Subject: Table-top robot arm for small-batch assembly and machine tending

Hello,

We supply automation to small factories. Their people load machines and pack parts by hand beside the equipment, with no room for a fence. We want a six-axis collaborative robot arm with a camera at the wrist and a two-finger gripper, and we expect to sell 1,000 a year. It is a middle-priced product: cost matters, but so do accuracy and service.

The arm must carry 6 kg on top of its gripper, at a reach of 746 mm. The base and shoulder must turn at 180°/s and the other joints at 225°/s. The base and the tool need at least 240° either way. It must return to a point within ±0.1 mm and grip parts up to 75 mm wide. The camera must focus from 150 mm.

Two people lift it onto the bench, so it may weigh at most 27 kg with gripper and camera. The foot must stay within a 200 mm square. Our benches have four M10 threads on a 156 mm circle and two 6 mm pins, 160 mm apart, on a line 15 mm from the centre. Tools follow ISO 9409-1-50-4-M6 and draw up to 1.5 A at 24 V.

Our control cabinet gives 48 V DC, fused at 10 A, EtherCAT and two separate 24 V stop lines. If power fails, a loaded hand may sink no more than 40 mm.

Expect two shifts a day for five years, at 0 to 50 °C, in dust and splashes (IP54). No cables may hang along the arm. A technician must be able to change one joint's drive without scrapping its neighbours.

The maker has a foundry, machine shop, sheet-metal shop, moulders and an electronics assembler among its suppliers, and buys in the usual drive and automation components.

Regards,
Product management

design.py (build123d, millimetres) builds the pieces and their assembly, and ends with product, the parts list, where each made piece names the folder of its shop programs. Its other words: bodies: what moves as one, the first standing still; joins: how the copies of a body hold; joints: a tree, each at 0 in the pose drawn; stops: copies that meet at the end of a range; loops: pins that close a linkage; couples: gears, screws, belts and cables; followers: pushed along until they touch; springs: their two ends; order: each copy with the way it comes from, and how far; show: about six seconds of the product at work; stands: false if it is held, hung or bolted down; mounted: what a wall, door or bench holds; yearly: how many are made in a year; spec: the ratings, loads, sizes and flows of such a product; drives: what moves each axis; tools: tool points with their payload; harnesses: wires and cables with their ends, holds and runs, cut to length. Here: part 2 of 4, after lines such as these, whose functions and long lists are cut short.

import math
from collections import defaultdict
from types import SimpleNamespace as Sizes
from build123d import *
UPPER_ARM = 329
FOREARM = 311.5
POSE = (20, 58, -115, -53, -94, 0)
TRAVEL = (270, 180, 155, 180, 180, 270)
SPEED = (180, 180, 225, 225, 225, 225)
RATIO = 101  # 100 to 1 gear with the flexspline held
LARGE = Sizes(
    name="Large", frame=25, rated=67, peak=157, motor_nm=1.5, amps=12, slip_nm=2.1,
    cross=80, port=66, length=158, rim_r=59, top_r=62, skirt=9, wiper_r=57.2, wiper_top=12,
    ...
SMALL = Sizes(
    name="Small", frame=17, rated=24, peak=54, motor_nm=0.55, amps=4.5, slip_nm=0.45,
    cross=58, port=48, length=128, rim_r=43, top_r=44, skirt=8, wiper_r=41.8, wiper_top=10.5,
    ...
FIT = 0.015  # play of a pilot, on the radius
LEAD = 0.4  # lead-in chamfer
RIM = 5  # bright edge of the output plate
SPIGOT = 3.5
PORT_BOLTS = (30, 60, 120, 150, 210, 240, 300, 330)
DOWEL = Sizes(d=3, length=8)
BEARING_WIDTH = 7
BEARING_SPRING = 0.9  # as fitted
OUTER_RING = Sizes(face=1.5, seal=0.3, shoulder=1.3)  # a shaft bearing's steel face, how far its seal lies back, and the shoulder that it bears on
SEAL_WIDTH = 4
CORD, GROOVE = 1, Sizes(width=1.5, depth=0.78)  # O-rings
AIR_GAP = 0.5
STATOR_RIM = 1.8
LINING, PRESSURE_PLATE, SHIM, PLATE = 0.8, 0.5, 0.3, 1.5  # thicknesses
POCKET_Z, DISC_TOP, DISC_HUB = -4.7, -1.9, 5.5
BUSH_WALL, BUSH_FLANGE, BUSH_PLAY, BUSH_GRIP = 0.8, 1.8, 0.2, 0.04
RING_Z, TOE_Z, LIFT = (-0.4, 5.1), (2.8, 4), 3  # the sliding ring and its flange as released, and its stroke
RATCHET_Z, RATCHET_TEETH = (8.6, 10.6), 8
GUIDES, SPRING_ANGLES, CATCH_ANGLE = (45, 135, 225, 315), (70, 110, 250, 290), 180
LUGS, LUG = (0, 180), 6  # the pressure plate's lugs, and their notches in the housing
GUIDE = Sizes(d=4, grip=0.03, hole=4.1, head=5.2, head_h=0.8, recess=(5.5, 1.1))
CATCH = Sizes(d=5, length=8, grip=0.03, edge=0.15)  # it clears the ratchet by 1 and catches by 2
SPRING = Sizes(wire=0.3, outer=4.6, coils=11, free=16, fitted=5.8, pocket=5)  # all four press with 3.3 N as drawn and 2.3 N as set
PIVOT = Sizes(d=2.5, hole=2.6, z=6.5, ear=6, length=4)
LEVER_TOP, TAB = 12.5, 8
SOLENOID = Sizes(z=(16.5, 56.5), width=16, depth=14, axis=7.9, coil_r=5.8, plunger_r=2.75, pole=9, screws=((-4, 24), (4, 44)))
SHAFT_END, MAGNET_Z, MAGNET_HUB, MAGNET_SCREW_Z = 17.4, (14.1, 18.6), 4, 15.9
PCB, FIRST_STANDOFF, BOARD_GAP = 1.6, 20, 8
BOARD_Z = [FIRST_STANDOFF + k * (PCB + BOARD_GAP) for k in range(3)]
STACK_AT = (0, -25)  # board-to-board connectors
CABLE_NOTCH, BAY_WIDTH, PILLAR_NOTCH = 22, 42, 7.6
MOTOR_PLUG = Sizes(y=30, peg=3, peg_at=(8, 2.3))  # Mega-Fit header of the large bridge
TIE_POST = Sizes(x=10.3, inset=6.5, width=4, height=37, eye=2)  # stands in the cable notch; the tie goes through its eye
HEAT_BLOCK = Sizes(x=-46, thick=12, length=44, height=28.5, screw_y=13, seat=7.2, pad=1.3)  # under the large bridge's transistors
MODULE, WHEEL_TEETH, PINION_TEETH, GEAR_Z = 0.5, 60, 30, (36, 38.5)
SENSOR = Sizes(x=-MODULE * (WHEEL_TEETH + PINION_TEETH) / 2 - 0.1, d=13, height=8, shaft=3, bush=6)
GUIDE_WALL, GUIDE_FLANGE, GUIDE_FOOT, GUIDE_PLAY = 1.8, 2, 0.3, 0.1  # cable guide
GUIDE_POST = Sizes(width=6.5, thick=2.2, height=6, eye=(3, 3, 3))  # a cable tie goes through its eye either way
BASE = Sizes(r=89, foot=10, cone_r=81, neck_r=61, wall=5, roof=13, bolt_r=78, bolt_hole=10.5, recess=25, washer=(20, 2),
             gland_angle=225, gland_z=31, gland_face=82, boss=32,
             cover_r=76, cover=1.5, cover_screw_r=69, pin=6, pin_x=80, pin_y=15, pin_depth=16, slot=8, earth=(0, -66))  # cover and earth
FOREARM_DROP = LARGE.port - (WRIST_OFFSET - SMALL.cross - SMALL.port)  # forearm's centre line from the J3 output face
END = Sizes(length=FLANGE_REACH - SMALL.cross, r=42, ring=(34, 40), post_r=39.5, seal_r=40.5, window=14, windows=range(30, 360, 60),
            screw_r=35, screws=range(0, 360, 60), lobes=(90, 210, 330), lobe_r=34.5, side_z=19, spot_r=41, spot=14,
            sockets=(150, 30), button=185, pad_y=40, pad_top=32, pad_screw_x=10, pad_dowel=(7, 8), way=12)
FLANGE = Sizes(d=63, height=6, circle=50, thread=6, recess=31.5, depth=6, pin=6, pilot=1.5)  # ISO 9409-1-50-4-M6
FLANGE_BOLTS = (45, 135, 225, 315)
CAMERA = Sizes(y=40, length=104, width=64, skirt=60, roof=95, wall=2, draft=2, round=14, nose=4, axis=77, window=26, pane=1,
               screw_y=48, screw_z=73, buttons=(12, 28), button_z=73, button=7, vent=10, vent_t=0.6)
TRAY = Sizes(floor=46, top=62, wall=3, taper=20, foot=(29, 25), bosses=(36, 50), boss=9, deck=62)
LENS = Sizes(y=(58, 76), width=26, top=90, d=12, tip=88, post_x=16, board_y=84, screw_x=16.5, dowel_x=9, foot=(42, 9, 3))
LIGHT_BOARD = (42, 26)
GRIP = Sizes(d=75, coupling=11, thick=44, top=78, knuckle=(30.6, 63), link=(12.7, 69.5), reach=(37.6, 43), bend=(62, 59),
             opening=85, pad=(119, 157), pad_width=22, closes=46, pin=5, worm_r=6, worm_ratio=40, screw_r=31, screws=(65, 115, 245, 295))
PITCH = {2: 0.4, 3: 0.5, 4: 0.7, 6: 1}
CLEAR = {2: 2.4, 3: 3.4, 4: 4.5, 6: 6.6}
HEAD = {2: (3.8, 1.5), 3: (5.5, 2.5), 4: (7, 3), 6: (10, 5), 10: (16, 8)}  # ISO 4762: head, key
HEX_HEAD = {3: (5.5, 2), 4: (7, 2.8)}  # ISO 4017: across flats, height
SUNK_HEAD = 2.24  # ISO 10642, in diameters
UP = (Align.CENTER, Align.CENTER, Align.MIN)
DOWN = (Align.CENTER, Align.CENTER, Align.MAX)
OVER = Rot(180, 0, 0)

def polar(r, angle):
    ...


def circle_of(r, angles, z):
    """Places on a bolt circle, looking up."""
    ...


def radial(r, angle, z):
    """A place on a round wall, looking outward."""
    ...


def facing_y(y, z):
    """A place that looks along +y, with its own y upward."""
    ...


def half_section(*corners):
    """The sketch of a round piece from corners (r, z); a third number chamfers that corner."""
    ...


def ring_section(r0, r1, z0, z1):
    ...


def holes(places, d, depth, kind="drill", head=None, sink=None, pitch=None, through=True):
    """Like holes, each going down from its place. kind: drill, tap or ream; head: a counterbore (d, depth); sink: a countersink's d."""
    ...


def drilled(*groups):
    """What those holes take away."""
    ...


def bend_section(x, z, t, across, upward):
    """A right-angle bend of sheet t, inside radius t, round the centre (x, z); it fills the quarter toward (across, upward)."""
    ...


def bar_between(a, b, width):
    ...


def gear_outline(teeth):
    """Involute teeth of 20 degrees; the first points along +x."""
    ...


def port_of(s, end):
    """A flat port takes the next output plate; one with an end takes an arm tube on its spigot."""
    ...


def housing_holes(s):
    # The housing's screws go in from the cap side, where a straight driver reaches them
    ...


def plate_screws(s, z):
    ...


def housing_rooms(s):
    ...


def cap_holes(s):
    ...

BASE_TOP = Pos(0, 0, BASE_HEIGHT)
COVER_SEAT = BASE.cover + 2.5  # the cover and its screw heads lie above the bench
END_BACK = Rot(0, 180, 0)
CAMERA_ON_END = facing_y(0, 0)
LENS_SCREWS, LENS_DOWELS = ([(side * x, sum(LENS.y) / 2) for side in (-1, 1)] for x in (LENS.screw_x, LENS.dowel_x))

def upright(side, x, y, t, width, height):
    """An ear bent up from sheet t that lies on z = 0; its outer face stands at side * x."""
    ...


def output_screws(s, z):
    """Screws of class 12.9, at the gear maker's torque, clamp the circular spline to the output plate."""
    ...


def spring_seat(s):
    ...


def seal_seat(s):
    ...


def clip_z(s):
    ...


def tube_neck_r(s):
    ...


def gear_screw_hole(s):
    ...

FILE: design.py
def d_section(r, flat_y):
    with BuildSketch() as section:
        Circle(r)
        with Locations((0, flat_y)):
            Rectangle(2 * r, r, align=(Align.CENTER, Align.MIN), mode=Mode.SUBTRACT)
    return section.sketch


def make_encoder_pinion():
    with BuildPart() as pinion:
        with BuildSketch():
            add(gear_outline(PINION_TEETH))
            add(d_section(SENSOR.shaft / 2 + 0.05, SENSOR.shaft / 3), mode=Mode.SUBTRACT)
        extrude(amount=GEAR_Z[1] - GEAR_Z[0])
    return pinion.part


def guide_eyes(s):
    return [Rot(0, 0, a) * Pos(0, -s.tube_bore_r - 0.7, PCB + GUIDE_FLANGE + GUIDE_POST.height / 2) for a in (0, 180)]


def make_cable_guide(s):
    """A bush in the top board: it centres the board on the tube, rounds the tube's mouth, and has two posts with eyes for the cable ties."""
    r, bore_r, top = s.tube_r + GUIDE_WALL - 0.05, tube_neck_r(s) + GUIDE_PLAY, PCB + GUIDE_FLANGE
    with BuildPart() as guide:
        revolve(half_section((bore_r, -GUIDE_FOOT, 0.3), (r, -GUIDE_FOOT, 0.3), (r, PCB), (r + 1.5, PCB), (r + 1.5, top), (s.tube_bore_r, top, 0.8),
                             (s.tube_bore_r, PCB + 0.5), (bore_r, PCB + 0.5)), Axis.Z)
        with BuildSketch(Plane.XY.offset(PCB + 0.5)):
            with Locations([(0, eye.position.Y) for eye in guide_eyes(s)]):
                RectangleRounded(GUIDE_POST.width, GUIDE_POST.thick, 0.6)
        extrude(amount=GUIDE_FLANGE - 0.5 + GUIDE_POST.height, taper=1)
        with Locations(guide_eyes(s)):
            Box(*GUIDE_POST.eye, mode=Mode.SUBTRACT)
    return guide.part


# ================================================================ brake
# A tooth that strikes the catch pin stops only the light ratchet, which slips on its shaft (0.3 J at full speed) until the disc has
# come up to speed. The disc then slips between two dry friction linings. At their least friction, 0.35, the faces alone hold 190 and 38 N m at
# the joint, 1.5 and 1.9 times the load. At 0.45, with the rub of the PTFE bush, they give 270 and 54 N m, under the gears' momentary 284 and 108.
# Each brake is tried with a torque wrench and set by the shim over its spring; a thicker shim takes up wear.
def ratchet_root_r(s):
    return s.guide_r - CATCH.d / 2 - 0.4


def ratchet_outline(s):
    root_r, tip_r = ratchet_root_r(s), s.guide_r + CATCH.d / 2
    with BuildSketch() as outline:
        Circle(root_r)
        with PolarLocations(0, RATCHET_TEETH, 180 / RATCHET_TEETH):
            Polygon((root_r - 2, -3.5), (tip_r, -1.5), (tip_r, 1.5), (root_r - 2, 3.5), align=None)
        fillet([v for v in outline.vertices() if abs(v.Y) > 1], 0.8)
        Circle(s.hub_r + 0.1, mode=Mode.SUBTRACT)
    return outline.sketch


def make_ratchet(s):
    with BuildPart() as ratchet:
        extrude(ratchet_outline(s), RATCHET_Z[1] - RATCHET_Z[0])
    return ratchet.part


def disc_holes(s):
    return holes(circle_of(s.guide_r, GUIDES, DISC_TOP), GUIDE.d, DISC_HUB, "ream")


def rim_top(s):
    """The disc's upper friction face; lining, pressure plate, spring and shim fill the pocket above it."""
    return -SHIM - s.resilient.fitted - PRESSURE_PLATE - LINING


def make_brake_disc(s):
    under, foot, hub_r = POCKET_Z + LINING, DISC_TOP - DISC_HUB, s.gap_r - 0.12
    with BuildPart() as disc:
        revolve(half_section((s.ring_r[0], foot), (hub_r, foot, 0.3), (hub_r, under), (s.disc_r, under), (s.disc_r, rim_top(s)), (hub_r, rim_top(s)),
                             (hub_r, DISC_TOP), (s.ring_r[0], DISC_TOP)), Axis.Z)
        add(drilled(disc_holes(s)), mode=Mode.SUBTRACT)
    return disc.part


def make_brake_bush(s):
    """Pressed into the bulkhead's bore, it takes the catch pin's side load; its flange lies clear under the disc, inside the lower lining."""
    r = housing_rooms(s)
    foot, seat_r, flange_r, top = r.roof - r.pocket, r.bush_r + BUSH_GRIP, s.gap_r + BUSH_FLANGE, LINING - BUSH_PLAY
    with BuildPart() as bush:
        revolve(half_section((s.gap_r, foot), (seat_r, foot, 0.3), (seat_r, 0), (flange_r, 0), (flange_r, top), (s.gap_r, top)), Axis.Z)
    return bush.part


def lining_bore_r(s):
    return s.gap_r + BUSH_FLANGE + BUSH_PLAY


def clear_r(s):
    """The bore of what lies round the sliding ring."""
    return s.ring_r[1] + 0.8


def make_pressure_plate(s):
    """Carries the upper lining; its lugs keep it from turning."""
    with BuildPart() as plate:
        with BuildSketch():
            Circle(s.disc_r + 0.2)
            SlotCenterToCenter(2 * (s.disc_r + 1), LUG - 0.4, LUGS[0])
            Circle(lining_bore_r(s), mode=Mode.SUBTRACT)
        extrude(amount=PRESSURE_PLATE)
    return plate.part


def ring_holes(s):
    (low, high), pocket = RING_Z, DISC_TOP + SPRING.fitted - RING_Z[0]
    return Sizes(guides=holes(circle_of(s.guide_r, GUIDES, high), GUIDE.hole, high - low, "ream", head=GUIDE.recess),
                 catch=holes(circle_of(s.guide_r, [CATCH_ANGLE], high), CATCH.d - CATCH.grip, high - low, "ream"),
                 springs=holes([p * OVER for p in circle_of(s.guide_r, SPRING_ANGLES, low)], SPRING.pocket, pocket, head=(SPRING.pocket, pocket)))


def make_sliding_ring(s):
    (bore_r, band_r, flange_r), (low, high), found = s.ring_r, RING_Z, ring_holes(s)
    with BuildPart() as ring:
        revolve(half_section((bore_r, low), (band_r, low), (band_r, TOE_Z[0]), (flange_r, TOE_Z[0]), (flange_r, TOE_Z[1]), (band_r, TOE_Z[1]),
                             (band_r, high), (bore_r, high)), Axis.Z)
        add(drilled(found.guides, found.catch), mode=Mode.SUBTRACT)
        with Locations(found.springs.places):
            Cylinder(SPRING.pocket / 2, found.springs.depth, align=DOWN, mode=Mode.SUBTRACT)
    return ring.part


def guide_pin_profile(stock=0):
    """Pressed in flush with the disc's hub; its head stops the ring. Stock is left on the shank for grinding."""
    r, foot, neck = (GUIDE.d + GUIDE.grip) / 2 + stock, DISC_TOP - DISC_HUB, RING_Z[1] + LIFT - GUIDE.recess[1]
    top = neck + GUIDE.head_h
    return [(0, foot), (r - stock - 0.3, foot), (r, foot + 0.3 + stock), (r, neck), (GUIDE.head / 2, neck), (GUIDE.head / 2, top - 0.2), (GUIDE.head / 2 - 0.2, top), (0, top)]


def make_guide_pin():
    with BuildPart() as pin:
        revolve(half_section(*guide_pin_profile()), Axis.Z)
    return pin.part


def make_brake_spring():
    with BuildPart() as spring:
        revolve(ring_section(SPRING.outer / 2 - SPRING.wire, SPRING.outer / 2, 0, SPRING.fitted), Axis.Z)
    return spring.part


def ear_x(s):
    """Outer face of the ears that carry the lever."""
    return s.arm_x + s.lever + 0.4 + PLATE


def post_x(s):
    """Outer face of the post that carries the solenoid."""
    return s.solenoid_x + SOLENOID.axis + PLATE


def preload_ears(s):
    return [*((side, ear_x(s), s.pivot_y, PLATE, PIVOT.ear, PIVOT.z + 3.5) for side in (1, -1)),
            (1, post_x(s), 0, PLATE, SOLENOID.width - 2, SOLENOID.screws[1][1] + 4),
            (1, TIE_POST.x, s.board_r - TIE_POST.inset, PLATE, TIE_POST.width, TIE_POST.height)]


def preload_floor(s):
    outer_r = s.disc_r + 1.7
    with BuildSketch() as floor:
        Circle(outer_r)
        for screw in plate_screws(s, 0):
            add(bar_between((0, 0), screw.position, 8))
        with Locations((0, s.pivot_y)):
            Rectangle(2 * (ear_x(s) - 2 * PLATE), PIVOT.ear)
        with Locations((0, s.pivot_y / 2)):
            Rectangle(2 * (ear_x(s) - 2 * PLATE) - 6, -s.pivot_y)
        Rectangle(post_x(s) - 2 * PLATE, SOLENOID.width - 2, align=(Align.MIN, Align.CENTER))
        with Locations((TIE_POST.x - 2 * PLATE, 0)):
            Rectangle(TIE_POST.width, s.board_r - TIE_POST.inset + TIE_POST.width / 2, align=(Align.MAX, Align.MIN))
        Circle(clear_r(s), mode=Mode.SUBTRACT)
        with Locations(plate_screws(s, 0)):
            Circle(CLEAR[3] / 2, mode=Mode.SUBTRACT)
    return floor.sketch


def pivots(s, x):
    return [Pos(side * x, s.pivot_y, PIVOT.z) * Rot(0, 90 * side, 0) for side in (1, -1)]


def solenoid_screws(s):
    return [Pos(0, y) * radial(post_x(s), 0, z) for y, z in SOLENOID.screws]


def preload_holes(s):
    return [holes(pivots(s, ear_x(s)), PIVOT.d, PLATE), holes(solenoid_screws(s), CLEAR[2], PLATE),
            holes([Pos(0, s.board_r - TIE_POST.inset) * radial(TIE_POST.x, 0, TIE_POST.height - 4)], TIE_POST.eye, PLATE)]


def make_preload_plate(s):
    with BuildPart() as plate:
        extrude(preload_floor(s), PLATE)
        add([upright(*ear) for ear in preload_ears(s)])
        add(drilled(*preload_holes(s)), mode=Mode.SUBTRACT)
    return plate.part


def lever_arm(s, tab):
    """An arm of the lever from the side: the pivot at its root, a round toe at its tip."""
    top, root = LEVER_TOP - 2 * s.lever, s.pivot_y - PIVOT.ear / 2
    with BuildSketch() as arm:
        Polygon((root, top), (root, PIVOT.z - 3), (root + PIVOT.ear, PIVOT.z - 3), (root + PIVOT.ear + 3, TOE_Z[1] + 1.8),
                (TAB / 2, TOE_Z[1] + 1.8), (TAB / 2, top - 0.6), (root + s.bridge, top - 0.6), (root + s.bridge, top), align=None)
        with Locations((0, TOE_Z[1] + 2.8)):
            Circle(2.8)
        if tab:
            with Locations((0, top - 1)):
                Rectangle(TAB, 2)
    return arm.sketch


def tab_length(s):
    return s.solenoid_x + 3 - s.arm_x - 2 * s.lever


def bridge_y(s):
    return s.pivot_y + (s.bridge - PIVOT.ear) / 2


def lever_holes(s):
    return holes(pivots(s, s.arm_x + s.lever), PIVOT.hole, s.lever, "ream")


def make_brake_lever(s):
    """The bridge carries the solenoid's push to the far arm in torsion. The pivot holes are reamed after bending, since their play lifts the far toe."""
    bend_z = LEVER_TOP - 2 * s.lever
    with BuildPart() as lever:
        with Locations((0, bridge_y(s), LEVER_TOP)):
            Box(2 * (s.arm_x - s.lever), s.bridge, s.lever, align=DOWN)
        for side in (1, -1):
            with BuildSketch(Plane.XZ.offset(-bridge_y(s))):
                add(bend_section(side * (s.arm_x - s.lever), bend_z, s.lever, side, 1))
            extrude(amount=s.bridge / 2, both=True)
            with BuildSketch(Plane.YZ.offset(side * s.arm_x)):
                add(lever_arm(s, side > 0))
            extrude(amount=side * s.lever)
        with BuildSketch(Plane.XZ):  # the tab that the solenoid presses
            add(bend_section(s.arm_x + 2 * s.lever, bend_z, s.lever, -1, 1))
        extrude(amount=TAB / 2, both=True)
        with Locations((s.arm_x + 2 * s.lever, 0, LEVER_TOP)):
            Box(tab_length(s), TAB, s.lever, align=(Align.MIN, Align.CENTER, Align.MAX))
        add(drilled(lever_holes(s)), mode=Mode.SUBTRACT)
    return lever.part


# ================================================================ boards, bare
def notch_y(s):
    return s.disc_r + 1


def drive_board_outline(s, level):
    """level 0 is the encoder board, 1 the power board, 2 the control board."""
    with BuildSketch() as outline:
        Circle(s.board_r)
        with Locations((s.solenoid_x + SOLENOID.axis - SOLENOID.depth - 1, 0)):
            RectangleRounded(s.board_r, SOLENOID.width + 2, 1, align=(Align.MIN, Align.CENTER), mode=Mode.SUBTRACT)
        with Locations((0, s.bay_y if level == 2 else notch_y(s))):  # the power board's plugs stand in the top board's bay
            RectangleRounded(BAY_WIDTH if level == 2 else CABLE_NOTCH, s.board_r, 2, align=(Align.CENTER, Align.MIN), mode=Mode.SUBTRACT)
        Circle(s.tube_r + (GUIDE_WALL if level == 2 else 1), mode=Mode.SUBTRACT)
        with Locations(circle_of(s.standoff_r, s.standoffs, 0)):
            Circle(CLEAR[3] / 2, mode=Mode.SUBTRACT)
        with PolarLocations(s.board_r, len(s.pillars), s.pillars[0]):  # the cap's pillars pass without touching
            SlotCenterToCenter(2 * (s.board_r - s.pillar_r), PILLAR_NOTCH, mode=Mode.SUBTRACT)
        if level == 0 and s is LARGE:
            with Locations((HEAT_BLOCK.x + HEAT_BLOCK.thick / 2 + 1, 0)):
                RectangleRounded(s.board_r, HEAT_BLOCK.length + 2, 1, align=(Align.MAX, Align.CENTER), mode=Mode.SUBTRACT)
        if level == 2:
            with Locations((SENSOR.x, 0)):
                Circle(SENSOR.bush / 2 + 0.05, mode=Mode.SUBTRACT)
    return outline.sketch


def end_board_outline():
    with BuildSketch() as outline:
        Circle(SMALL.pilot_r - 0.5)
        with PolarLocations(END.lobe_r - 4, len(END.lobes), END.lobes[0]):
            RectangleRounded(16, END.window - 2, 3)
        fillet([v for v in outline.vertices() if abs(math.hypot(v.X, v.Y) - SMALL.pilot_r + 0.5) < 0.01 and abs(v.Y) > 1], 1)
        with Locations(circle_of(END.lobe_r, END.lobes, 0)):
            Circle(CLEAR[3] / 2, mode=Mode.SUBTRACT)
    return outline.sketch


def light_board_outline():
    with BuildSketch() as outline:
        RectangleRounded(*LIGHT_BOARD, 5)
        Circle(LENS.d / 2 + 0.5, mode=Mode.SUBTRACT)
        with GridLocations(2 * LENS.post_x, 0, 2, 1):
            Circle(CLEAR[2] / 2, mode=Mode.SUBTRACT)
    return outline.sketch


def bare_board(outline):
    with BuildPart() as board:
        extrude(outline, PCB)
    return board.part


def make_encoder_board(s):
    return bare_board(drive_board_outline(s, 0))


def make_power_board(s):
    with BuildPart() as board:
        extrude(drive_board_outline(s, 1), PCB)
        if s is LARGE:
            with Locations([(side * MOTOR_PLUG.peg_at[0], MOTOR_PLUG.y + MOTOR_PLUG.peg_at[1]) for side in (-1, 1)]):
                Hole(MOTOR_PLUG.peg / 2)
    return board.part


def make_control_board(s):
    return bare_board(drive_board_outline(s, 2))


HEAT_BLOCK_AT = Pos(HEAT_BLOCK.x, 0, LARGE.deck)
HEAT_BLOCK_HOLES = holes([Pos(0, side * HEAT_BLOCK.screw_y, HEAT_BLOCK.height) for side in (-1, 1)], CLEAR[3], HEAT_BLOCK.height, head=(6, HEAT_BLOCK.height - HEAT_BLOCK.seat))


def make_heat_block():
    """Leads the large bridge's 5 W into the housing."""
    with BuildPart() as block:
        Box(HEAT_BLOCK.thick, HEAT_BLOCK.length, HEAT_BLOCK.height, align=UP)
        add(drilled(HEAT_BLOCK_HOLES), mode=Mode.SUBTRACT)
    return block.part


def make_thermal_pad():
    with BuildPart() as pad:
        Box(HEAT_BLOCK.thick, HEAT_BLOCK.length, HEAT_BLOCK.pad, align=UP)
    return pad.part


def make_end_board():
    return bare_board(end_board_outline())


def make_light_board():
    return bare_board(light_board_outline())


# ================================================================ bought: gear, bearings, motor and sensors of a drive
def make_circular_spline(s):
    with BuildPart() as spline:
        revolve(half_section((s.flex_r + 1.1, s.spline[0]), (s.spline_r, s.spline[0], 0.3), (s.spline_r, s.spline[1], 0.3), (s.flex_r + 1.1, s.spline[1], 0.3)), Axis.Z)
        add(drilled(holes(output_screws(s, s.spline[1]), CLEAR[s.screw], s.spline[1])), mode=Mode.SUBTRACT)
    return spline.part


def output_screw_seat(s):
    return s.output_screw + 2.2


def raceway(s, play):
    """The square track of the crossed rollers."""
    middle, half = (s.spline[1] + s.flex_brim[0]) / 2, s.screw * 0.8
    return [(s.race_r + play, middle - half), (s.race_r + half + play, middle), (s.race_r + play, middle + half)]


def make_output_bearing_inner(s):
    foot, top, bore_r = s.spline[1], s.flex_brim[0] - 1, s.flex_r + 2
    with BuildPart() as ring:
        revolve(half_section((bore_r, foot), (s.spline_r + FIT, foot), (s.spline_r + FIT, foot - 1.5), (s.race_r, foot - 1.5), *raceway(s, 0),
                             (s.race_r, top), (bore_r, top)), Axis.Z)
        add(drilled(holes(output_screws(s, top), CLEAR[s.screw], top - foot,
                          head=(HEAD[s.screw][0] + 0.5, top - output_screw_seat(s)))), mode=Mode.SUBTRACT)
    return ring.part


def outer_ring_holes(s):
    return holes(circle_of(s.bolt_r, s.bolts, s.flex_brim[0]), s.screw, 11, "tap")


def make_output_bearing_outer(s):
    foot, top, bore_r, lip_r = s.spline[1] + 0.5, s.flex_brim[0], s.race_r + 0.04, s.gear_r - 0.7
    with BuildPart() as ring:
        revolve(half_section((s.gear_r, foot, LEAD), (bore_r, foot), *raceway(s, 0.04), (bore_r, top), (lip_r, top), (lip_r, top + 1.5), (s.gear_r, top + 1.5)), Axis.Z)
        add(drilled(outer_ring_holes(s)), mode=Mode.SUBTRACT)
    return ring.part


def make_flexspline(s):
    """Hat-shaped: toothed band, thin tube, diaphragm and brim."""
    (low, high), r, edge_r = s.flex_brim, s.flex_r, s.gear_r - 0.7 - FIT
    with BuildPart() as hat:
        revolve(half_section((r, s.spline[0] + 0.7), (r + 1.05, s.spline[0] + 0.7), (r + 1.05, s.spline[1]), (r + 0.45, s.spline[1] + 1), (r + 0.45, low),
                             (edge_r, low), (edge_r, high), (s.brim_r, high), (s.brim_r, low + 0.45), (r, low + 0.45)), Axis.Z)
        add(drilled(holes(circle_of(s.bolt_r, s.bolts, high), CLEAR[s.screw], high - low)), mode=Mode.SUBTRACT)
    return hat.part


def make_wave_generator(s):
    """The hollow shaft with its cam and thin bearing."""
    low, high, collar_r = s.bearings[0] + BEARING_WIDTH, s.bearings[1], s.shaft_r + 1.5
    with BuildPart() as cam:
        revolve(half_section((s.shaft_bore_r, s.bearings[0]), (s.shaft_r, s.bearings[0], LEAD), (s.shaft_r, low), (collar_r, low), (collar_r, s.spline[0] + 1),
                             (s.flex_r - 0.05, s.spline[0] + 1, LEAD), (s.flex_r - 0.05, s.spline[1], LEAD), (collar_r, s.spline[1]), (collar_r, high),
                             (s.shaft_r, high), (s.shaft_r, s.shaft_top, LEAD), (s.shaft_bore_r, s.shaft_top)), Axis.Z)
    return cam.part


def ball_track(s, play, back=0):
    r = s.shaft_r + 1.9 + play
    return [(r, back), (r, 2), (r + 1.5, BEARING_WIDTH / 2), (r, BEARING_WIDTH - 2), (r, BEARING_WIDTH - back)]


def make_shaft_bearing_inner(s):
    with BuildPart() as ring:
        revolve(half_section((s.shaft_r, BEARING_WIDTH, LEAD), (s.shaft_r, 0, LEAD), *ball_track(s, 0)), Axis.Z)
    return ring.part


def make_shaft_bearing_outer(s):
    face_r, back = s.bearing_r - OUTER_RING.face, OUTER_RING.seal
    with BuildPart() as ring:
        revolve(half_section((face_r, BEARING_WIDTH - back), (face_r, BEARING_WIDTH), (s.bearing_r, BEARING_WIDTH, 0.3), (s.bearing_r, 0, 0.3), (face_r, 0),
                             (face_r, back), *ball_track(s, 0.04, back)), Axis.Z)
    return ring.part


def make_disc_spring(inner_r, outer_r, t, height):
    """As fitted, with its inner edge on z = 0 and its outer edge up; it is drawn 0.1 into what it stands on."""
    with BuildPart() as spring:
        revolve(half_section((inner_r, -0.1), (inner_r + 1, -0.1), (outer_r, height - t), (outer_r, height), (outer_r - 1, height), (inner_r, t - 0.1)), Axis.Z)
    return spring.part


def make_resilient_plate(s):
    return make_disc_spring(s.resilient.bore / 2, s.disc_r + 0.3, s.resilient.t, s.resilient.fitted)


def make_ratchet_spring(s):
    return make_disc_spring(s.hub_r + 0.1, ratchet_root_r(s) - 0.1, s.ratchet_spring.t, s.ratchet_spring.fitted)


def make_bearing_spring(s):
    """Its outer edge lifts the floating bearing's outer ring, with more than the wave generator's thrust at peak torque (126 and 64 N)."""
    return make_disc_spring(s.bearing_r - 3.2, s.bearing_r - 0.25, s.bearing_spring.t, BEARING_SPRING)


def make_brake_lining(s):
    with BuildPart() as lining:
        revolve(ring_section(lining_bore_r(s), s.disc_r, 0, LINING), Axis.Z)
    return lining.part


def make_brake_shim(s):
    bore, outside = s.shim  # DIN 988; the outside is d12, 0.2 under its size
    with BuildPart() as shim:
        revolve(ring_section(bore / 2, outside / 2 - 0.1, 0, SHIM), Axis.Z)
    return shim.part


def make_lip_seal(s):
    with BuildPart() as seal:
        revolve(half_section((s.seal_r + 0.05, 0, LEAD), (s.seal_r + 0.05, SEAL_WIDTH), (s.shaft_r + 0.8, SEAL_WIDTH), (s.shaft_r, 1.2), (s.shaft_r, 0.8),
                             (s.shaft_r + 0.8, 0.8), (s.shaft_r + 1.6, SEAL_WIDTH - 1), (s.seal_r - 1, SEAL_WIDTH - 1), (s.seal_r - 1, 0)), Axis.Z)
    return seal.part


def make_o_ring(r, cord=CORD):
    with BuildPart() as ring:
        Torus(r, cord / 2)
    return ring.part


def make_stator(s):
    (low, high), coil_r = s.stack, (s.gap_r + 1.2, s.stator_r - STATOR_RIM)
    with BuildPart() as stator:
        revolve(half_section((s.gap_r, low), (coil_r[0], low), (coil_r[0], low - s.winding, 1), (coil_r[1], low - s.winding, 1), (coil_r[1], low),
                             (s.stator_r, low), (s.stator_r, high, 0.3), (coil_r[1], high), (coil_r[1], high + s.winding),
                             (coil_r[0], high + s.winding, 1), (coil_r[0], high), (s.gap_r, high)), Axis.Z)
        with Locations((0, 0, low - s.winding), (0, 0, high + s.winding)):  # gaps between the 18 coils
            with PolarLocations(sum(coil_r) / 2, 18):
                Box(coil_r[1] - coil_r[0] + 1, 1, 1.5 * s.winding, mode=Mode.SUBTRACT)
    return stator.part


def make_rotor(s):
    with BuildPart() as rotor:
        revolve(half_section((s.sleeve_r, s.stack[0] - 0.5), (s.gap_r - AIR_GAP, s.stack[0] - 0.5), (s.gap_r - AIR_GAP, s.stack[1] + 0.5),
                             (s.sleeve_r, s.stack[1] + 0.5, LEAD)), Axis.Z)
        with Locations((0, 0, sum(s.stack) / 2)):  # gaps between the 16 magnets
            with PolarLocations(s.gap_r - AIR_GAP, 16):
                Box(5, 0.6, s.stack[1] - s.stack[0] + 1, mode=Mode.SUBTRACT)
    return rotor.part


def make_circlip(s):
    r = s.clip[0] / 2
    with BuildPart() as clip:
        with BuildSketch():
            with Locations((0, 0.6)):
                Circle(r + 2.8)
            with Locations((-3, -r - 2), (3, -r - 2)):
                Circle(2.1)
                Circle(1, mode=Mode.SUBTRACT)
            Circle(r, mode=Mode.SUBTRACT)
            Rectangle(2, 2 * r, align=(Align.CENTER, Align.MAX), mode=Mode.SUBTRACT)
        extrude(amount=s.clip[1])
    return clip.part


def magnet_screw_hole(s):
    return holes([radial(s.hub_r - FIT + MAGNET_HUB, 270, MAGNET_SCREW_Z)], 2, MAGNET_HUB + 0.2, "tap")


def make_encoder_ring(s):
    hub_r = s.hub_r - FIT + MAGNET_HUB
    with BuildPart() as ring:
        revolve(half_section((s.hub_r, MAGNET_Z[0]), (hub_r, MAGNET_Z[0]), (hub_r, SHAFT_END), (s.magnet_r, SHAFT_END), (s.magnet_r, MAGNET_Z[1]),
                             (s.hub_bore_r, MAGNET_Z[1]), (s.hub_bore_r, SHAFT_END), (s.hub_r, SHAFT_END)), Axis.Z)
        add(drilled(magnet_screw_hole(s)), mode=Mode.SUBTRACT)
    return ring.part


SOLENOID_HOLES = holes([Pos(0, y) * radial(SOLENOID.axis, 0, z) for y, z in SOLENOID.screws], 2, 3.2, "tap")


def make_solenoid():
    k = SOLENOID
    (low, high), bore_r = k.z, k.plunger_r + 0.05
    with BuildPart() as frame:
        with Locations((k.axis, 0, low)):
            Box(k.depth, k.width, high - low, align=(Align.MAX, Align.CENTER, Align.MIN))
        with Locations((k.axis - 2, 0, low + 1.5)):
            Box(k.depth, k.width, high - low - 3, align=(Align.MAX, Align.CENTER, Align.MIN), mode=Mode.SUBTRACT)
        with Locations((0, 0, low)):
            Cylinder(k.coil_r, high - low, align=UP)
        revolve(half_section((0, low), (1.05, low), (1.05, low + k.pole), (bore_r, low + k.pole), (bore_r, high - 1), (1.05, high - 1),
                             (1.05, high), (0, high)), Axis.Z, mode=Mode.SUBTRACT)
        add(drilled(SOLENOID_HOLES), mode=Mode.SUBTRACT)
    return frame.part


def make_solenoid_plunger():
    low, high, r = SOLENOID.z[0] + SOLENOID.pole, SOLENOID.z[1] - 1 - LIFT, SOLENOID.plunger_r
    with BuildPart() as plunger:
        revolve(half_section((0, LEVER_TOP), (1, LEVER_TOP, 0.8), (1, low), (r, low), (r, high), (0, high)), Axis.Z)
    return plunger.part


def make_output_encoder():
    with BuildPart() as case:
        revolve(half_section((SENSOR.shaft / 2 + 0.03, -PCB), (SENSOR.bush / 2, -PCB), (SENSOR.bush / 2, 0), (SENSOR.d / 2, 0), (SENSOR.d / 2, SENSOR.height, 0.6),
                             (0, SENSOR.height), (0, 4.05), (3.1, 4.05), (3.1, 1.95), (SENSOR.shaft / 2 + 0.03, 1.95)), Axis.Z)
    return case.part


def make_output_encoder_shaft():
    tip, r = GEAR_Z[0] - BOARD_Z[2] - PCB, SENSOR.shaft / 2
    with BuildPart() as shaft:
        revolve(half_section((0, tip), (r, tip, 0.3), (r, 2), (3, 2), (3, 4), (0, 4)), Axis.Z)
        with Locations((0, SENSOR.shaft / 3, tip)):
            Box(2 * r, r, GEAR_Z[1] - GEAR_Z[0], align=(Align.CENTER, Align.MIN, Align.MIN), mode=Mode.SUBTRACT)
    return shaft.part


def make_stack_header():
    with BuildPart() as header:
        Box(13, 3.4, 3, align=UP)
        Box(12, 1.7, 6, align=UP)
    return header.part


def make_stack_socket():
    with BuildPart() as socket:
        Box(13.4, 3.4, 4.5, align=DOWN)
        with Locations((0, 0, -1.5)):
            Box(12.4, 2.1, 3, align=DOWN, mode=Mode.SUBTRACT)
    return socket.part


# ================================================================ bought: fasteners and fittings
def socket_key(across, top, depth):
    with BuildPart() as key:
        with BuildSketch(Plane.XY.offset(top)):
            RegularPolygon(across / 2, 6, major_radius=False)
        extrude(amount=-depth)
    return key.part


def make_cap_screw(d, length):
    head, key = HEAD[d]
    with BuildPart() as screw:
        revolve(half_section((0, -length), (d / 2, -length, 0.1 * d), (d / 2, 0), (head / 2, 0), (head / 2, d, 0.09 * d), (0, d)), Axis.Z)
        add(socket_key(key, d, 0.55 * d), mode=Mode.SUBTRACT)
    return screw.part


def make_mounting_washer():
    with BuildPart() as washer:
        revolve(ring_section(BASE.bolt_hole / 2, BASE.washer[0] / 2, 0, BASE.washer[1]), Axis.Z)
    return washer.part


def make_button_screw(d, length):
    with BuildPart() as screw:
        with BuildSketch(Plane.XZ):
            with BuildLine():
                edge = Polyline((0.39 * d, 0.55 * d), (0, 0.55 * d), (0, -length), (0.4 * d, -length), (d / 2, 0.1 * d - length), (d / 2, 0), (0.95 * d, 0), (0.95 * d, 0.08 * d))
                RadiusArc(edge @ 0, edge @ 1, 1.3 * d)
            make_face()
        revolve(axis=Axis.Z)
        add(socket_key(0.63 * d, 0.55 * d, 0.35 * d), mode=Mode.SUBTRACT)
    return screw.part


def make_sunk_screw(d, length):
    head_r = SUNK_HEAD * d / 2
    with BuildPart() as screw:
        revolve(half_section((0, -length), (d / 2, -length, 0.1 * d), (d / 2, d / 2 - head_r), (head_r, 0), (0, 0)), Axis.Z)
        add(socket_key(0.63 * d, 0, 0.44 * d), mode=Mode.SUBTRACT)
    return screw.part


def make_hex_screw(d, length):
    flats, height = HEX_HEAD[d]
    with BuildPart() as screw:
        revolve(half_section((0, 0), (0.59 * flats, 0, 0.08 * flats), (0.59 * flats, height, 0.08 * flats), (0, height)), Axis.Z)
        add(socket_key(flats, height, height), mode=Mode.INTERSECT)
        revolve(half_section((0, -length), (d / 2, -length, 0.1 * d), (d / 2, 0), (0, 0)), Axis.Z)
    return screw.part


def make_set_screw(d, length):
    with BuildPart() as screw:
        revolve(half_section((0, -length), (d / 2, -length, 0.12 * d), (d / 2, 0), (0, 0)), Axis.Z)
        add(socket_key(0.45 * d, 0, 1.2), mode=Mode.SUBTRACT)
    return screw.part


def make_dowel(d, length, edge=None):
    with BuildPart() as pin:
        revolve(half_section((0, 0), (d / 2, 0, edge or 0.1 * d), (d / 2, length, edge or 0.1 * d), (0, length)), Axis.Z)
    return pin.part


def make_pivot_pin():
    """ISO 8746: the grooves under its head stand over the hole's size."""
    r = PIVOT.d / 2
    with BuildPart() as pin:
        revolve(half_section((0, -PIVOT.length), (r, -PIVOT.length, 0.3), (r, -PLATE), (r + 0.03, -PLATE + 0.2), (r + 0.03, 0), (2.2, 0), (2.2, 1.2, 0.8), (0, 1.2)), Axis.Z)
    return pin.part


STUD, STANDOFF_FLATS = 6, 5.5


def make_standoff(length):
    r, pitch = 1.5, PITCH[3]
    with BuildPart() as standoff:
        Cylinder(0.59 * STANDOFF_FLATS, length, align=UP)
        chamfer(standoff.edges().filter_by(GeomType.CIRCLE), 0.08 * STANDOFF_FLATS)
        with BuildSketch():
            RegularPolygon(STANDOFF_FLATS / 2, 6, major_radius=False, rotation=30)
        extrude(amount=length, mode=Mode.INTERSECT)
        with Locations((0, 0, length)):
            Cylinder(r, STUD, align=DOWN, mode=Mode.SUBTRACT)
        Cylinder(r - 0.65 * pitch, 1.5 * pitch, align=DOWN)
        with Locations((0, 0, -1.5 * pitch)):
            Cylinder(r, STUD - 1.5 * pitch, align=DOWN)
        chamfer(standoff.edges().group_by(Axis.Z)[0], 0.6 * pitch)
    return standoff.part

def make_tie_mount():
    """A saddle for one screw; the tie goes through the tunnel beside it."""
    with BuildPart() as mount:
        with Locations((0, 3.5)):
            Box(9, 16, 1.5, align=UP)
        with Locations((0, 8)):
            Box(6, 7, 4.5, align=UP)
        with Locations((0, 8, 1.5)):
            Box(6, 4, 1.6, align=UP, mode=Mode.SUBTRACT)
        Hole(CLEAR[3] / 2)
    return mount.part


BASE_CABLE = 11
REPEATER = (30, 16, 9)
REPEATER_IN_BASE, REPEATER_IN_TRAY = Rot(0, 0, -45) * Pos(45, 0, COVER_SEAT) * Rot(0, 0, 90), Pos(0, 11, TRAY.floor + TRAY.wall + REPEATER[1] / 2) * Rot(90, 0, 0)


def make_usb_repeater():
    with BuildPart() as case:
        Box(*REPEATER, align=UP)
        fillet(case.edges().filter_by(Axis.Z), 1.5)
    return case.part


def make_cable_gland():
    with BuildPart() as gland:
        revolve(half_section((7.5, -9), (10, -9, 0.6), (10, 0), (10.6, 0), (10.6, 12), (12, 12), (12, 27, 4), (BASE_CABLE / 2, 27), (BASE_CABLE / 2, 15), (7.5, 13)), Axis.Z)
        for z, height in ((0, 6), (11, 10)):
            with BuildSketch(Plane.XY.offset(z)):
                RegularPolygon(12.2, 6, major_radius=False)
                Circle(9, mode=Mode.SUBTRACT)
            extrude(amount=height)
    return gland.part


def make_tool_socket():
    """M8 panel socket with an M10 x 1 body."""
    with BuildPart() as socket:
        with BuildSketch():
            RegularPolygon(5.75, 6, major_radius=False)
        extrude(amount=3)
        Cylinder(5, 8, align=DOWN)
        with Locations((0, 0, 3)):
            Cylinder(4, 7, align=DOWN, mode=Mode.SUBTRACT)
    return socket.part


def make_gripper_plug():
    """Angled M8 plug; its cable leaves along -x."""
    with BuildPart() as plug:
        revolve(half_section((0, -3), (4, -3), (4, 3), (5, 3), (5, 18, 2), (0, 18)), Axis.Z)
        with Locations(Pos(0, 0, 13) * Rot(0, -90, 0)):
            Cone(4.2, 3.2, 20, align=UP)
    return plug.part


def make_push_button(d):
    with BuildPart() as button:
        revolve(half_section((0, -8), (d / 2, -8), (d / 2, 0), (d / 2 + 1.5, 0), (d / 2 + 1.5, 1.5, 0.6), (d / 2 - 0.5, 1.5), (d / 2 - 0.5, 2.6, 0.6), (0, 2.6)), Axis.Z)
    return button.part


def make_button_nut():
    with BuildPart() as nut:
        with BuildSketch():
            RegularPolygon(4.75, 6, major_radius=False)
            Circle(CAMERA.button / 2, mode=Mode.SUBTRACT)
        extrude(amount=-2)
    return nut.part


LENS_POSTS = [facing_y(LENS.board_y, CAMERA.axis) * Pos(x, 0) for x in (-LENS.post_x, LENS.post_x)]
LENS_HOLES = holes(LENS_POSTS, 2, 4.5, "tap")


def make_camera_module():
    k, floor, seat, depth = LENS, TRAY.deck, DOWEL.d + 0.02, DOWEL.length / 2 + 0.5
    with BuildPart() as camera:
        with Locations((0, sum(k.y) / 2, floor)):
            Box(k.width, k.y[1] - k.y[0], k.top - floor, align=UP)
            Box(*k.foot, align=UP)
        with BuildSketch(Plane(facing_y(k.y[1], CAMERA.axis))):
            SlotCenterToCenter(2 * k.post_x, 6)
        extrude(amount=-2)
        with Locations(LENS_POSTS):
            Cylinder(2.2, k.board_y - k.y[1], align=DOWN)
        with Locations(facing_y(k.tip, CAMERA.axis)):
            Cylinder(k.d / 2, k.tip - k.y[1], align=DOWN)
            Cone(2.5, k.d / 2 - 1, 1.5, align=DOWN, mode=Mode.SUBTRACT)
        add(drilled(LENS_HOLES, holes([Pos(*p, floor) * OVER for p in LENS_SCREWS], CLEAR[3], k.foot[2]),
                    holes([Pos(*LENS_DOWELS[0], floor) * OVER], seat, depth)), mode=Mode.SUBTRACT)
        with BuildSketch(Plane.XY.offset(floor)):  # the second dowel stands in a slot
            with Locations(LENS_DOWELS[1]):
                SlotCenterToCenter(1, seat)
        extrude(amount=depth, mode=Mode.SUBTRACT)
    return camera.part


# ================================================================ bought: the gripper
COUPLING_HOLES = holes(circle_of(GRIP.screw_r, GRIP.screws, GRIP.coupling), 4, 9, "tap")
COUPLING_OUTLET = radial(GRIP.d / 2 + 8, 245, GRIP.coupling / 2)
KNUCKLE_TIP, LINK_TIP = (tuple(a + b for a, b in zip(root, GRIP.reach)) for root in (GRIP.knuckle, GRIP.link))


def make_gripper_coupling():
    g = GRIP
    with BuildPart() as coupling:
        revolve(half_section((0, -3), (FLANGE.recess / 2 - FIT, -3, 0.5), (FLANGE.recess / 2 - FIT, 0), (g.d / 2, 0, 1), (g.d / 2, g.coupling, 0.5), (0, g.coupling)), Axis.Z)
        with Locations(COUPLING_OUTLET):
            Cone(4.5, 3.2, 9, align=DOWN)
        add(drilled(COUPLING_HOLES, holes(circle_of(FLANGE.circle / 2, FLANGE_BOLTS, g.coupling), CLEAR[6], g.coupling, head=(11, 6.5)),
                    holes([Pos(0, FLANGE.circle / 2) * OVER], FLANGE.pin + 0.1, 5)), mode=Mode.SUBTRACT)
    return coupling.part


def make_gripper_palm():
    g = GRIP
    with BuildPart() as palm:
        revolve(half_section((0, g.coupling), (g.d / 2, g.coupling, 0.5), (g.d / 2, 30), (g.d / 2 + 4, 52), (g.d / 2 + 4, 68), (24, g.top), (0, g.top)), Axis.Z)
        with BuildSketch(Plane.YZ) as flank:
            Polygon((40, 0), (40, 20), (g.thick / 2 + 6, 34), (g.thick / 2, 56), (g.thick / 2, 90), (0, 90), (0, 0), align=None)
            fillet(flank.vertices().filter_by_position(Axis.Y, 30, 60), 20)
            mirror(about=Plane.YZ)
        extrude(amount=g.d, both=True, mode=Mode.INTERSECT)
        with Locations((0, 0, 37)):  # the worm wheels and knuckles turn in the middle slot, the links beside it
            Box(66, 14.4, g.top, align=UP, mode=Mode.SUBTRACT)
        with Locations((0, 0, 53)):
            Box(2 * g.d, 14.4, g.top, align=UP, mode=Mode.SUBTRACT)
        with Locations([(0, y, g.link[1] - 6) for y in (-15.2, 15.2)]):
            Box(2 * g.d, 4.4, g.top, align=UP, mode=Mode.SUBTRACT)
        for (x, z), half in ((g.knuckle, 12), (g.link, g.thick)):
            with BuildSketch(Plane.XZ):
                with Locations((x, z), (-x, z)):
                    Circle(g.pin / 2 + 0.03)
            extrude(amount=half, both=True, mode=Mode.SUBTRACT)
        revolve(half_section((0, 15.95), (9.05, 15.95), (9.05, 32.05), (3.03, 32.05), (3.03, 38), (0, 38)), Axis.Z, mode=Mode.SUBTRACT)  # motor
        add(drilled(holes(circle_of(g.screw_r, g.screws, 60), CLEAR[4], 60 - g.coupling, head=(8, 55 - g.coupling))), mode=Mode.SUBTRACT)
    return palm.part


def make_gripper_worm():
    with BuildPart() as worm:
        revolve(half_section((0, 16), (9, 16), (9, 32), (3, 32), (3, 52), (GRIP.worm_r, 52), (GRIP.worm_r, 72), (0, 72)), Axis.Z)
    return worm.part


def make_gripper_knuckle():
    g = GRIP
    with BuildPart() as knuckle:
        with BuildSketch(Plane.XZ):
            with Locations(g.knuckle):  # worm wheel sector
                Circle(g.knuckle[0] - g.worm_r - 0.2)
                Polygon((0, 0), polar(40, 130), polar(40, 185), align=None, mode=Mode.INTERSECT)
            add(bar_between(g.knuckle, g.bend, 12))
            add(bar_between(g.bend, KNUCKLE_TIP, 11))
        extrude(amount=7, both=True)
        with BuildSketch(Plane.XZ):  # the broad outer finger
            add(bar_between(g.bend, Vector(g.bend) * 0.35 + Vector(KNUCKLE_TIP) * 0.65, 13))
        extrude(amount=13, both=True)
        with BuildSketch(Plane.XZ):
            with Locations(g.knuckle, KNUCKLE_TIP):
                Circle(g.pin / 2)
        extrude(amount=11.8, both=True)
    return knuckle.part


def make_gripper_link():
    g = GRIP
    with BuildPart() as link:
        with BuildSketch(Plane.XZ.offset(13.2), Plane.XZ.offset(-17.2)):
            add(bar_between(g.link, LINK_TIP, 11))
        extrude(amount=4)
        with BuildSketch(Plane.XZ.offset(17.2), Plane.XZ.offset(-g.thick / 2)):
            with Locations(g.link):
                Circle(g.pin / 2)
        extrude(amount=g.thick / 2 - 17.2)
        with BuildSketch(Plane.XZ):
            add(bar_between(*(Vector(g.link) + Vector(g.reach) * share for share in (0.48, 0.72)), 7))
            with Locations(LINK_TIP):
                Circle(g.pin / 2)
        extrude(amount=13.2, both=True)
    return link.part


def make_gripper_finger():
    g, back = GRIP, GRIP.opening / 2 + 1.5
    with BuildPart() as finger:
        with BuildSketch(Plane.XZ):
            add(bar_between(LINK_TIP, KNUCKLE_TIP, 11))
        extrude(amount=13, both=True)
        with BuildSketch(Plane.XZ):
            Polygon((back, g.pad[0] - 2), LINK_TIP, (KNUCKLE_TIP[0] - 6, LINK_TIP[1]), (back + 9, g.pad[0] + 8), (back + 5, g.pad[1]), (back, g.pad[1]), align=None)
        extrude(amount=g.pad_width / 2, both=True)
        with BuildSketch(Plane.XZ):
            with Locations(KNUCKLE_TIP):
                Circle(12)
        extrude(amount=7.2, both=True, mode=Mode.SUBTRACT)
        with BuildSketch(Plane.XZ):
            with Locations(LINK_TIP, KNUCKLE_TIP):
                Circle(g.pin / 2 + 0.03)
        extrude(amount=13, both=True, mode=Mode.SUBTRACT)
    return finger.part


def make_finger_pad():
    with BuildPart() as pad:
        with Locations((GRIP.opening / 2, 0, GRIP.pad[0])):
            Box(1.5, GRIP.pad_width, GRIP.pad[1] - GRIP.pad[0], align=(Align.MIN, Align.CENTER, Align.MIN))
    return pad.part


# ================================================================ where the copies go, what holds them, and their order
PLACES, BODIES = defaultdict(list), defaultdict(list)
JOINS, JOINTS, COUPLES, FOLLOWERS, STOPS, SPRINGS, LOOPS, MOTORS = ([] for _ in range(8))
LOCKED, PATCHED = ", thread lock", ", nylon patch"  # liquid locker would crack the moulded covers


def point(at, *xyz):
    return [round(v, 3) for v in (at * Pos(*xyz or (0, 0, 0))).position]


def way(at, *xyz):
    return [round(v, 7) for v in (at * Pos(*xyz or (0, 0, 1))).position - at.position]


def place(piece, body, at, spots=(Location(),)):
    """Notes copies of a piece on a body, and gives their names."""
    names = [f"{piece}-{len(PLACES[piece]) + k + 1}" for k in range(len(spots))]
    PLACES[piece] += [at * spot for spot in spots]
    BODIES[body] += names
    return names


def put(names, at, travel=160):
    """A step of the order: the copies come in against the z of that place."""
    return {"put": names, "from": way(at), "travel": travel}


def put_each(piece, body, at, spots, travel=30):
    return [put(place(piece, body, at * spot), at * spot, travel) for spot in spots]


def built_aside(name, steps, at, travel=160):
    return [{"group": name, "steps": steps}, put(["@" + name], at, travel)]


def join(names, other, how):
    JOINS.extend([name, other[0], how] for name in names)
    return names


def joint(name, kind, on, moves, at, **more):
    JOINTS.append({"name": name, "type": kind, "on": on, "moves": moves, "at": point(at), "axis": way(at), **more})


def turn(axis):
    return Rot(0, 0, POSE[axis - 1])


BASE_AT = Rot(0, 0, -POSE[0])
J1_AT = BASE_AT * BASE_TOP * turn(1)
J2_AT = J1_AT * port_of(LARGE, None).at * turn(2)
J3_AT = J2_AT * Pos(0, UPPER_ARM) * Rot(0, 0, 180)
ELBOW_AT = J2_AT * Pos(0, UPPER_ARM) * turn(3)
J4_AT = ELBOW_AT * Pos(0, FOREARM, SMALL.cross - FOREARM_DROP) * OVER
J5_AT = J4_AT * turn(4) * port_of(SMALL, None).at.inverse()
J6_AT = J5_AT * turn(5) * port_of(SMALL, None).at.inverse()
END_AT = J6_AT * turn(6) * Rot(0, 0, 180) * END_BACK
CAMERA_AT = END_AT * CAMERA_ON_END
GRIP_AT = END_AT * Pos(0, 0, END.length)

# at and link: the housing's place and body; out and mate: the output's. The housings of J1 and J2 turn about their outputs.
DRIVES = [Sizes(n=1, s=LARGE, housing="Shoulder housing", at=J1_AT, link="shoulder", out=BASE_AT * BASE_TOP, mate="base"),
          Sizes(n=2, s=LARGE, housing="Arm head housing", at=J2_AT, link="upper arm", out=J2_AT * turn(2).inverse(), mate="shoulder"),
          Sizes(n=3, s=LARGE, housing="Arm head housing", at=J3_AT, link="upper arm", out=ELBOW_AT, mate="forearm"),
          Sizes(n=4, s=SMALL, housing="Forearm head housing", at=J4_AT, link="forearm", out=J4_AT * turn(4), mate="wrist 1"),
          Sizes(n=5, s=SMALL, housing="Wrist housing", at=J5_AT, link="wrist 1", out=J5_AT * turn(5), mate="wrist 2"),
          Sizes(n=6, s=SMALL, housing="Wrist housing", at=J6_AT, link="wrist 2", out=END_AT * END_BACK, mate="tool")]


def fit_gear(d):
    """Output plate, centre tube, strain wave gear and bearings, stacked on the mating link."""
    s, size, rotor = d.s, d.s.name, f"J{d.n} rotor"
    plate = place(f"{size} output plate", d.mate, d.out)
    d.tube = join(place(f"{size} centre tube", d.mate, d.out), plate, "press")
    d.wave, d.flex = place(f"{size} wave generator", rotor, d.at), place(f"{size} flexspline", d.link, d.at)
    d.spline, carrier = place(f"{size} circular spline", d.mate, d.out), place(f"{size} bearing plate", d.link, d.at)
    # The inner rings are a k5 press fit on the bought shaft, and the dowels an m6 one in their holes; both are drawn at size
    bearings = [join(place(f"{size} shaft bearing inner ring", rotor, d.at * Pos(0, 0, z)), d.wave, "press")
                + place(f"{size} shaft bearing outer ring", body, d.at * Pos(0, 0, z)) for z, body in zip(s.bearings, (d.mate, d.link))]
    join(bearings[1][1:], carrier, "glue")
    d.mouth = join(place(f"{size} mouth ring", d.mate, d.out * Pos(0, 0, -SPIGOT) * OVER), d.tube, "glue")
    on_plate = [put(plate, d.at), put(d.tube, d.at), put(d.mouth, d.at * OVER, 20)]
    if d.n in (1, 3, 6):  # the other outputs have the next drive's tie post behind them
        under = d.out * Pos(0, s.mount_r, -SPIGOT) * OVER
        d.mount = place("Tie mount", d.mate, under)
        d.mount_screw = place("Button screw M3x6" + LOCKED, d.mate, under * Pos(0, 0, 1.5))
        on_plate += [put(d.mount, under, 20), put(d.mount_screw, under, 20)]
    d.shaft = join(place(f"{size} motor shaft", rotor, d.at), d.wave, "press")
    d.magnets = join(place(f"{size} rotor", rotor, d.at), d.shaft, "glue")
    # The motor shaft is pressed on at the bench, with the wave generator's end on an anvil: no force goes through a bearing.
    input_side = [put(d.flex + d.wave, d.at), put(bearings[1], d.at),
                  *built_aside(f"J{d.n} bearing plate", [
                      put(carrier, d.at),
                      put(join(place(f"{size} lip seal", d.link, d.at * Pos(0, 0, seal_seat(s))), carrier, "press"), d.at, 20),
                      put(place(f"{size} brim O-ring", d.link, d.at * Pos(0, 0, s.flex_brim[1] + GROOVE.depth / 2)), d.at * OVER, 20)], d.at),
                  *built_aside(f"J{d.n} motor shaft", [put(d.shaft, d.at), put(d.magnets, d.at * OVER, 40)], d.at),
                  put(bearings[0], d.at * OVER, 20)]
    # The port screws have hexagon heads: with the wiper ring off, a spanner frees the whole drive from its neighbour.
    return [put(join(place("Port dowel", d.mate, d.out * Pos(s.bolt_r, 0, -DOWEL.length / 2)), d.stands_on, "press"), d.at, 20),
            *built_aside(f"J{d.n} output plate", on_plate, d.at, 30),
            put(place(f"Hexagon screw M{s.screw}x{s.port_screw}{LOCKED}", d.mate, d.out, circle_of(s.bolt_r, PORT_BOLTS, RIM)), d.at, 30),
            put(place(f"{size} output O-ring", d.mate, d.out * Pos(0, 0, s.spline[0] - GROOVE.depth / 2)), d.at),
            put(place(f"{size} bearing spring", d.mate, d.out * Pos(0, 0, spring_seat(s))), d.at),
            put(d.spline, d.at),
            put(place(f"{size} output bearing inner ring", d.mate, d.out) + place(f"{size} output bearing outer ring", d.link, d.at), d.at),
            put(place(f"Screw M{s.screw}x{s.output_screw}{LOCKED}", d.mate, d.out, output_screws(s, output_screw_seat(s))), d.at, 50),
            *built_aside(f"J{d.n} input side", input_side, d.at)]


def fit_motor(d):
    s, size, name, rotor = d.s, d.s.name, f"J{d.n}", f"J{d.n} rotor"
    d.stator = join(place(f"{size} stator", d.link, d.at), d.case, "glue")
    (on, moves), angle, travel = (d.mate, d.link) if d.n < 3 else (d.link, d.mate), POSE[d.n - 1], TRAVEL[d.n - 1]
    d.sense = -1 if d.n < 3 else 1
    joint(name, "hinge", on, moves, d.at * Pos(0, 0, raceway(s, 0)[1][1]), range=[-travel - angle, travel - angle])
    joint(rotor, "hinge", d.link, rotor, d.at * Pos(0, 0, s.bearings[1]))
    COUPLES.append({"follows": rotor, "drive": name, "ratio": d.sense * RATIO, "between": d.wave + (d.flex if d.n < 3 else d.spline), "unit": True})
    # Rated and peak are the gear's catalogue torques. The drive limits its current to the peak; the rated torque sets the gear's life at 2000 rpm.
    # Holding 6 kg in the fingers at full reach takes 125 N m on J2, which is 9.9 A of the 12 A that its motor and bridge bear without end.
    MOTORS.append({"joint": name, "by": d.stator + d.magnets, "rated": s.rated, "peak": s.peak, "speed": SPEED[d.n - 1], "brake": True})
    wiper = join(place(f"{size} wiper ring", d.link, d.at), d.case, "glue")
    return [*built_aside(f"{name} housing", [put(d.case, d.at), put(d.stator, d.at * OVER, 90), put(wiper, d.at * OVER, 20)], d.at),
            put(place(f"Screw M{s.screw}x{s.housing_screw}{LOCKED}", d.link, d.at, circle_of(s.bolt_r, s.bolts, s.deck - housing_holes(s).head[1])), d.at)]


def fit_brake(d):
    """Drawn released: the solenoid holds the lever, and so the ring with its catch pin, down against the springs."""
    s, size, deck, rotor = d.s, d.s.name, d.at * Pos(0, 0, d.s.deck), f"J{d.n} rotor"
    slip, slide, lever, plunger, star = (f"J{d.n} brake {part}" for part in ("disc", "ring", "lever", "plunger", "ratchet"))
    floor, face = deck * Pos(0, 0, POCKET_Z), deck * Pos(0, 0, rim_top(s))
    bush, disc, pressure = place(f"{size} brake bush", d.link, floor), place(f"{size} brake disc", slip, deck), place(f"{size} pressure plate", d.link, face * Pos(0, 0, LINING))
    lower, lining = (join(place(f"{size} brake lining", d.link, at), back, "glue") for at, back in ((floor, d.case), (face, pressure)))
    washer, shim = place(f"{size} resilient plate", d.link, face * Pos(0, 0, LINING + PRESSURE_PLATE)), place(f"{size} brake shim", d.link, deck * Pos(0, 0, -SHIM))
    d.plate = place(f"{size} preload plate", d.link, deck)
    ring = place(f"{size} sliding ring", slide, deck)
    catch = join(place("Catch pin", slide, deck, circle_of(s.guide_r, [CATCH_ANGLE], RING_Z[0])), ring, "press")
    pins = join(place("Guide pin", slip, deck, circle_of(s.guide_r, GUIDES, 0)), disc, "press")
    springs = place("Brake spring", slip, deck, circle_of(s.guide_r, SPRING_ANGLES, DISC_TOP))
    ratchet, grip = place(f"{size} ratchet", star, deck * Pos(0, 0, RATCHET_Z[0])), place(f"{size} ratchet spring", rotor, deck * Pos(0, 0, clip_z(s)) * OVER)
    arm, rod = place(f"{size} brake lever", lever, deck), place("Solenoid plunger", plunger, deck * Pos(s.solenoid_x, 0))
    d.solenoid = place("Brake solenoid", d.link, deck * Pos(s.solenoid_x, 0))
    joint(plunger, "slide", d.link, plunger, deck * Pos(s.solenoid_x, 0, sum(SOLENOID.z) / 2), range=[0, LIFT])
    joint(lever, "hinge", d.link, lever, deck * Pos(0, s.pivot_y, PIVOT.z) * Rot(0, 90, 0), range=[0, round(math.degrees(LIFT / -s.pivot_y), 1)])
    joint(slip, "hinge", d.link, slip, floor, holds_by=lining + disc)  # slips above the brake's torque
    joint(star, "hinge", rotor, star, deck * Pos(0, 0, sum(RATCHET_Z) / 2), holds_by=grip + ratchet)  # slips at twice that
    joint(slide, "slide", slip, slide, deck * Pos(0, 0, sum(RING_Z) / 2), range=[0, LIFT])
    FOLLOWERS.extend([{"joint": lever, "between": arm + rod, "toward": 1}, {"joint": slide, "between": ring + arm, "toward": 1}])
    STOPS.extend({"joint": plunger, "at": end, "between": rod + d.solenoid} for end in (0, LIFT))
    MOTORS.append({"joint": plunger, "by": d.solenoid + rod, "rated": 5, "peak": 8, "speed": 100})  # against 3.3 N of the springs and 0.3 N of weight
    SPRINGS.extend({"copy": spring, "from": [slip, point(deck * seat)], "to": [slide, point(deck * seat, 0, 0, SPRING.fitted)]}
                   for spring, seat in zip(springs, circle_of(s.guide_r, SPRING_ANGLES, DISC_TOP)))
    return [put(join(bush, d.case, "press"), deck, 90), put(lower, deck, 90),
            *built_aside(f"J{d.n} brake", [
                put(disc, deck), *built_aside(f"J{d.n} pressure plate", [put(pressure, deck), put(lining, deck * OVER, 20)], deck, 20),
                put(washer, deck, 20), put(shim, deck, 20), put(d.plate, deck, 20), put(springs, deck, 50),
                *built_aside(f"J{d.n} catch", [put(ring, deck), put(catch, deck, 20)], deck, 50),
                put(pins, deck, 60), put(arm, deck, 50),
                *[put(join(place("Lever pivot pin", d.link, deck * p), d.plate, "press"), deck * p, 20) for p in pivots(s, ear_x(s))],
                put(d.solenoid + rod, deck, 50), *put_each("Screw M2x4" + LOCKED, d.link, deck, solenoid_screws(s))], deck, 90),
            put(place("Screw M3x6" + LOCKED, d.link, deck, plate_screws(s, PLATE)), deck, 70),
            put(ratchet, deck, 70), put(grip, deck, 70),
            put(join(place(f"{size} circlip", rotor, deck * Pos(0, 0, clip_z(s))), d.shaft, "snap"), deck, 70)]


def fit_boards(d):
    s, size, deck, pinion = d.s, d.s.name, d.at * Pos(0, 0, d.s.deck), f"J{d.n} encoder"
    low, middle, top = (deck * Pos(0, 0, z) for z in BOARD_Z)
    d.encoder, d.power, d.control = (place(f"{size} {kind} board", d.link, at) for kind, at in (("encoder", low), ("power", middle), ("control", top)))
    sensor_at = top * Pos(SENSOR.x, 0, PCB) * Rot(0, 0, 180 / PINION_TEETH)
    spindle = place("Output encoder shaft", pinion, sensor_at)
    small = join(place("Encoder pinion", pinion, sensor_at * Pos(0, 0, GEAR_Z[0] - BOARD_Z[2] - PCB)), spindle, "glue")
    wheel_at = deck * Pos(0, 0, GEAR_Z[0]) * Rot(0, 0, -18 * (s is LARGE))  # its set screw looks between the stack header and a standoff
    wheel, block = place(f"{size} tube gear", d.mate, wheel_at), d.at * HEAT_BLOCK_AT
    sink = place("Heat block", d.link, block) if s is LARGE else []
    cooling = [put(sink, deck, 70),
               put(place("Screw M3x12" + LOCKED, d.link, block, [p * Pos(0, 0, -HEAT_BLOCK_HOLES.head[1]) for p in HEAT_BLOCK_HOLES.places]), deck, 70),
               put(join(place("Thermal pad", d.link, block * Pos(0, 0, HEAT_BLOCK.height)), sink, "glue"), deck, 50)] if sink else []
    d.guide = join(place(f"{size} cable guide", d.link, top), d.control, "glue")
    joint(pinion, "hinge", d.link, pinion, sensor_at)
    COUPLES.append({"follows": pinion, "drive": f"J{d.n}", "ratio": -d.sense * WHEEL_TEETH / PINION_TEETH, "between": small + wheel})

    def standoffs(length, z):
        return put(place(f"Standoff M3x{length}", d.link, deck, [Rot(0, 0, a) * Pos(s.standoff_r, 0, z) for a in s.standoffs]), deck, 80)

    def header(board, at):
        return put(join(place("Stack header", d.link, at * Pos(*STACK_AT, PCB)), board, "solder"), at, 20)

    def socket(board, at):
        return put(join(place("Stack socket", d.link, at * Pos(*STACK_AT)), board, "solder"), at * OVER, 20)

    return [put(place(f"{size} encoder ring", f"J{d.n} rotor", deck), deck, 70),
            *put_each("Set screw M2x4" + LOCKED, f"J{d.n} rotor", deck, magnet_screw_hole(s).places, 50),
            *cooling,
            standoffs(FIRST_STANDOFF, 0),
            *built_aside(f"J{d.n} encoder board", [put(d.encoder, deck), header(d.encoder, low)], deck, 70),
            standoffs(BOARD_GAP, BOARD_Z[0] + PCB),
            *built_aside(f"J{d.n} power board", [put(d.power, deck), header(d.power, middle), socket(d.power, middle)], deck, 70),
            standoffs(BOARD_GAP, BOARD_Z[1] + PCB),
            put(wheel, deck, 50), *put_each("Set screw M2x3" + LOCKED, d.mate, wheel_at, gear_screw_hole(s).places, 55),
            *built_aside(f"J{d.n} control board", [
                put(d.control, deck), socket(d.control, top), put(d.guide, deck, 20),
                put(join(place("Output encoder", d.link, sensor_at), d.control, "solder") + spindle, deck, 20), put(small, deck * OVER, 20)], deck, 50),
            put(place("Screw M3x6" + LOCKED, d.link, top, circle_of(s.standoff_r, s.standoffs, PCB)), deck, 30),
            put(place(f"{size} cap pillar", d.link, deck, [Rot(0, 0, a) * Pos(s.pillar_r, 0) * Rot(0, 0, 30) for a in s.pillars]), deck, 80)]


def fit_cap(d):
    """Pillars and screws go in dry. The pillars are tightened to 1 N m and the screws to 0.3, so that a screw comes out and its pillar stays."""
    return [put(place(f"{d.s.name} cap gasket", d.link, d.at), d.at, 90), put(place(f"{d.s.name} cap", d.link, d.at), d.at, 90),
            put(place("Cap screw M3x6" + PATCHED, d.link, d.at, cap_holes(d.s).places), d.at, 20)]
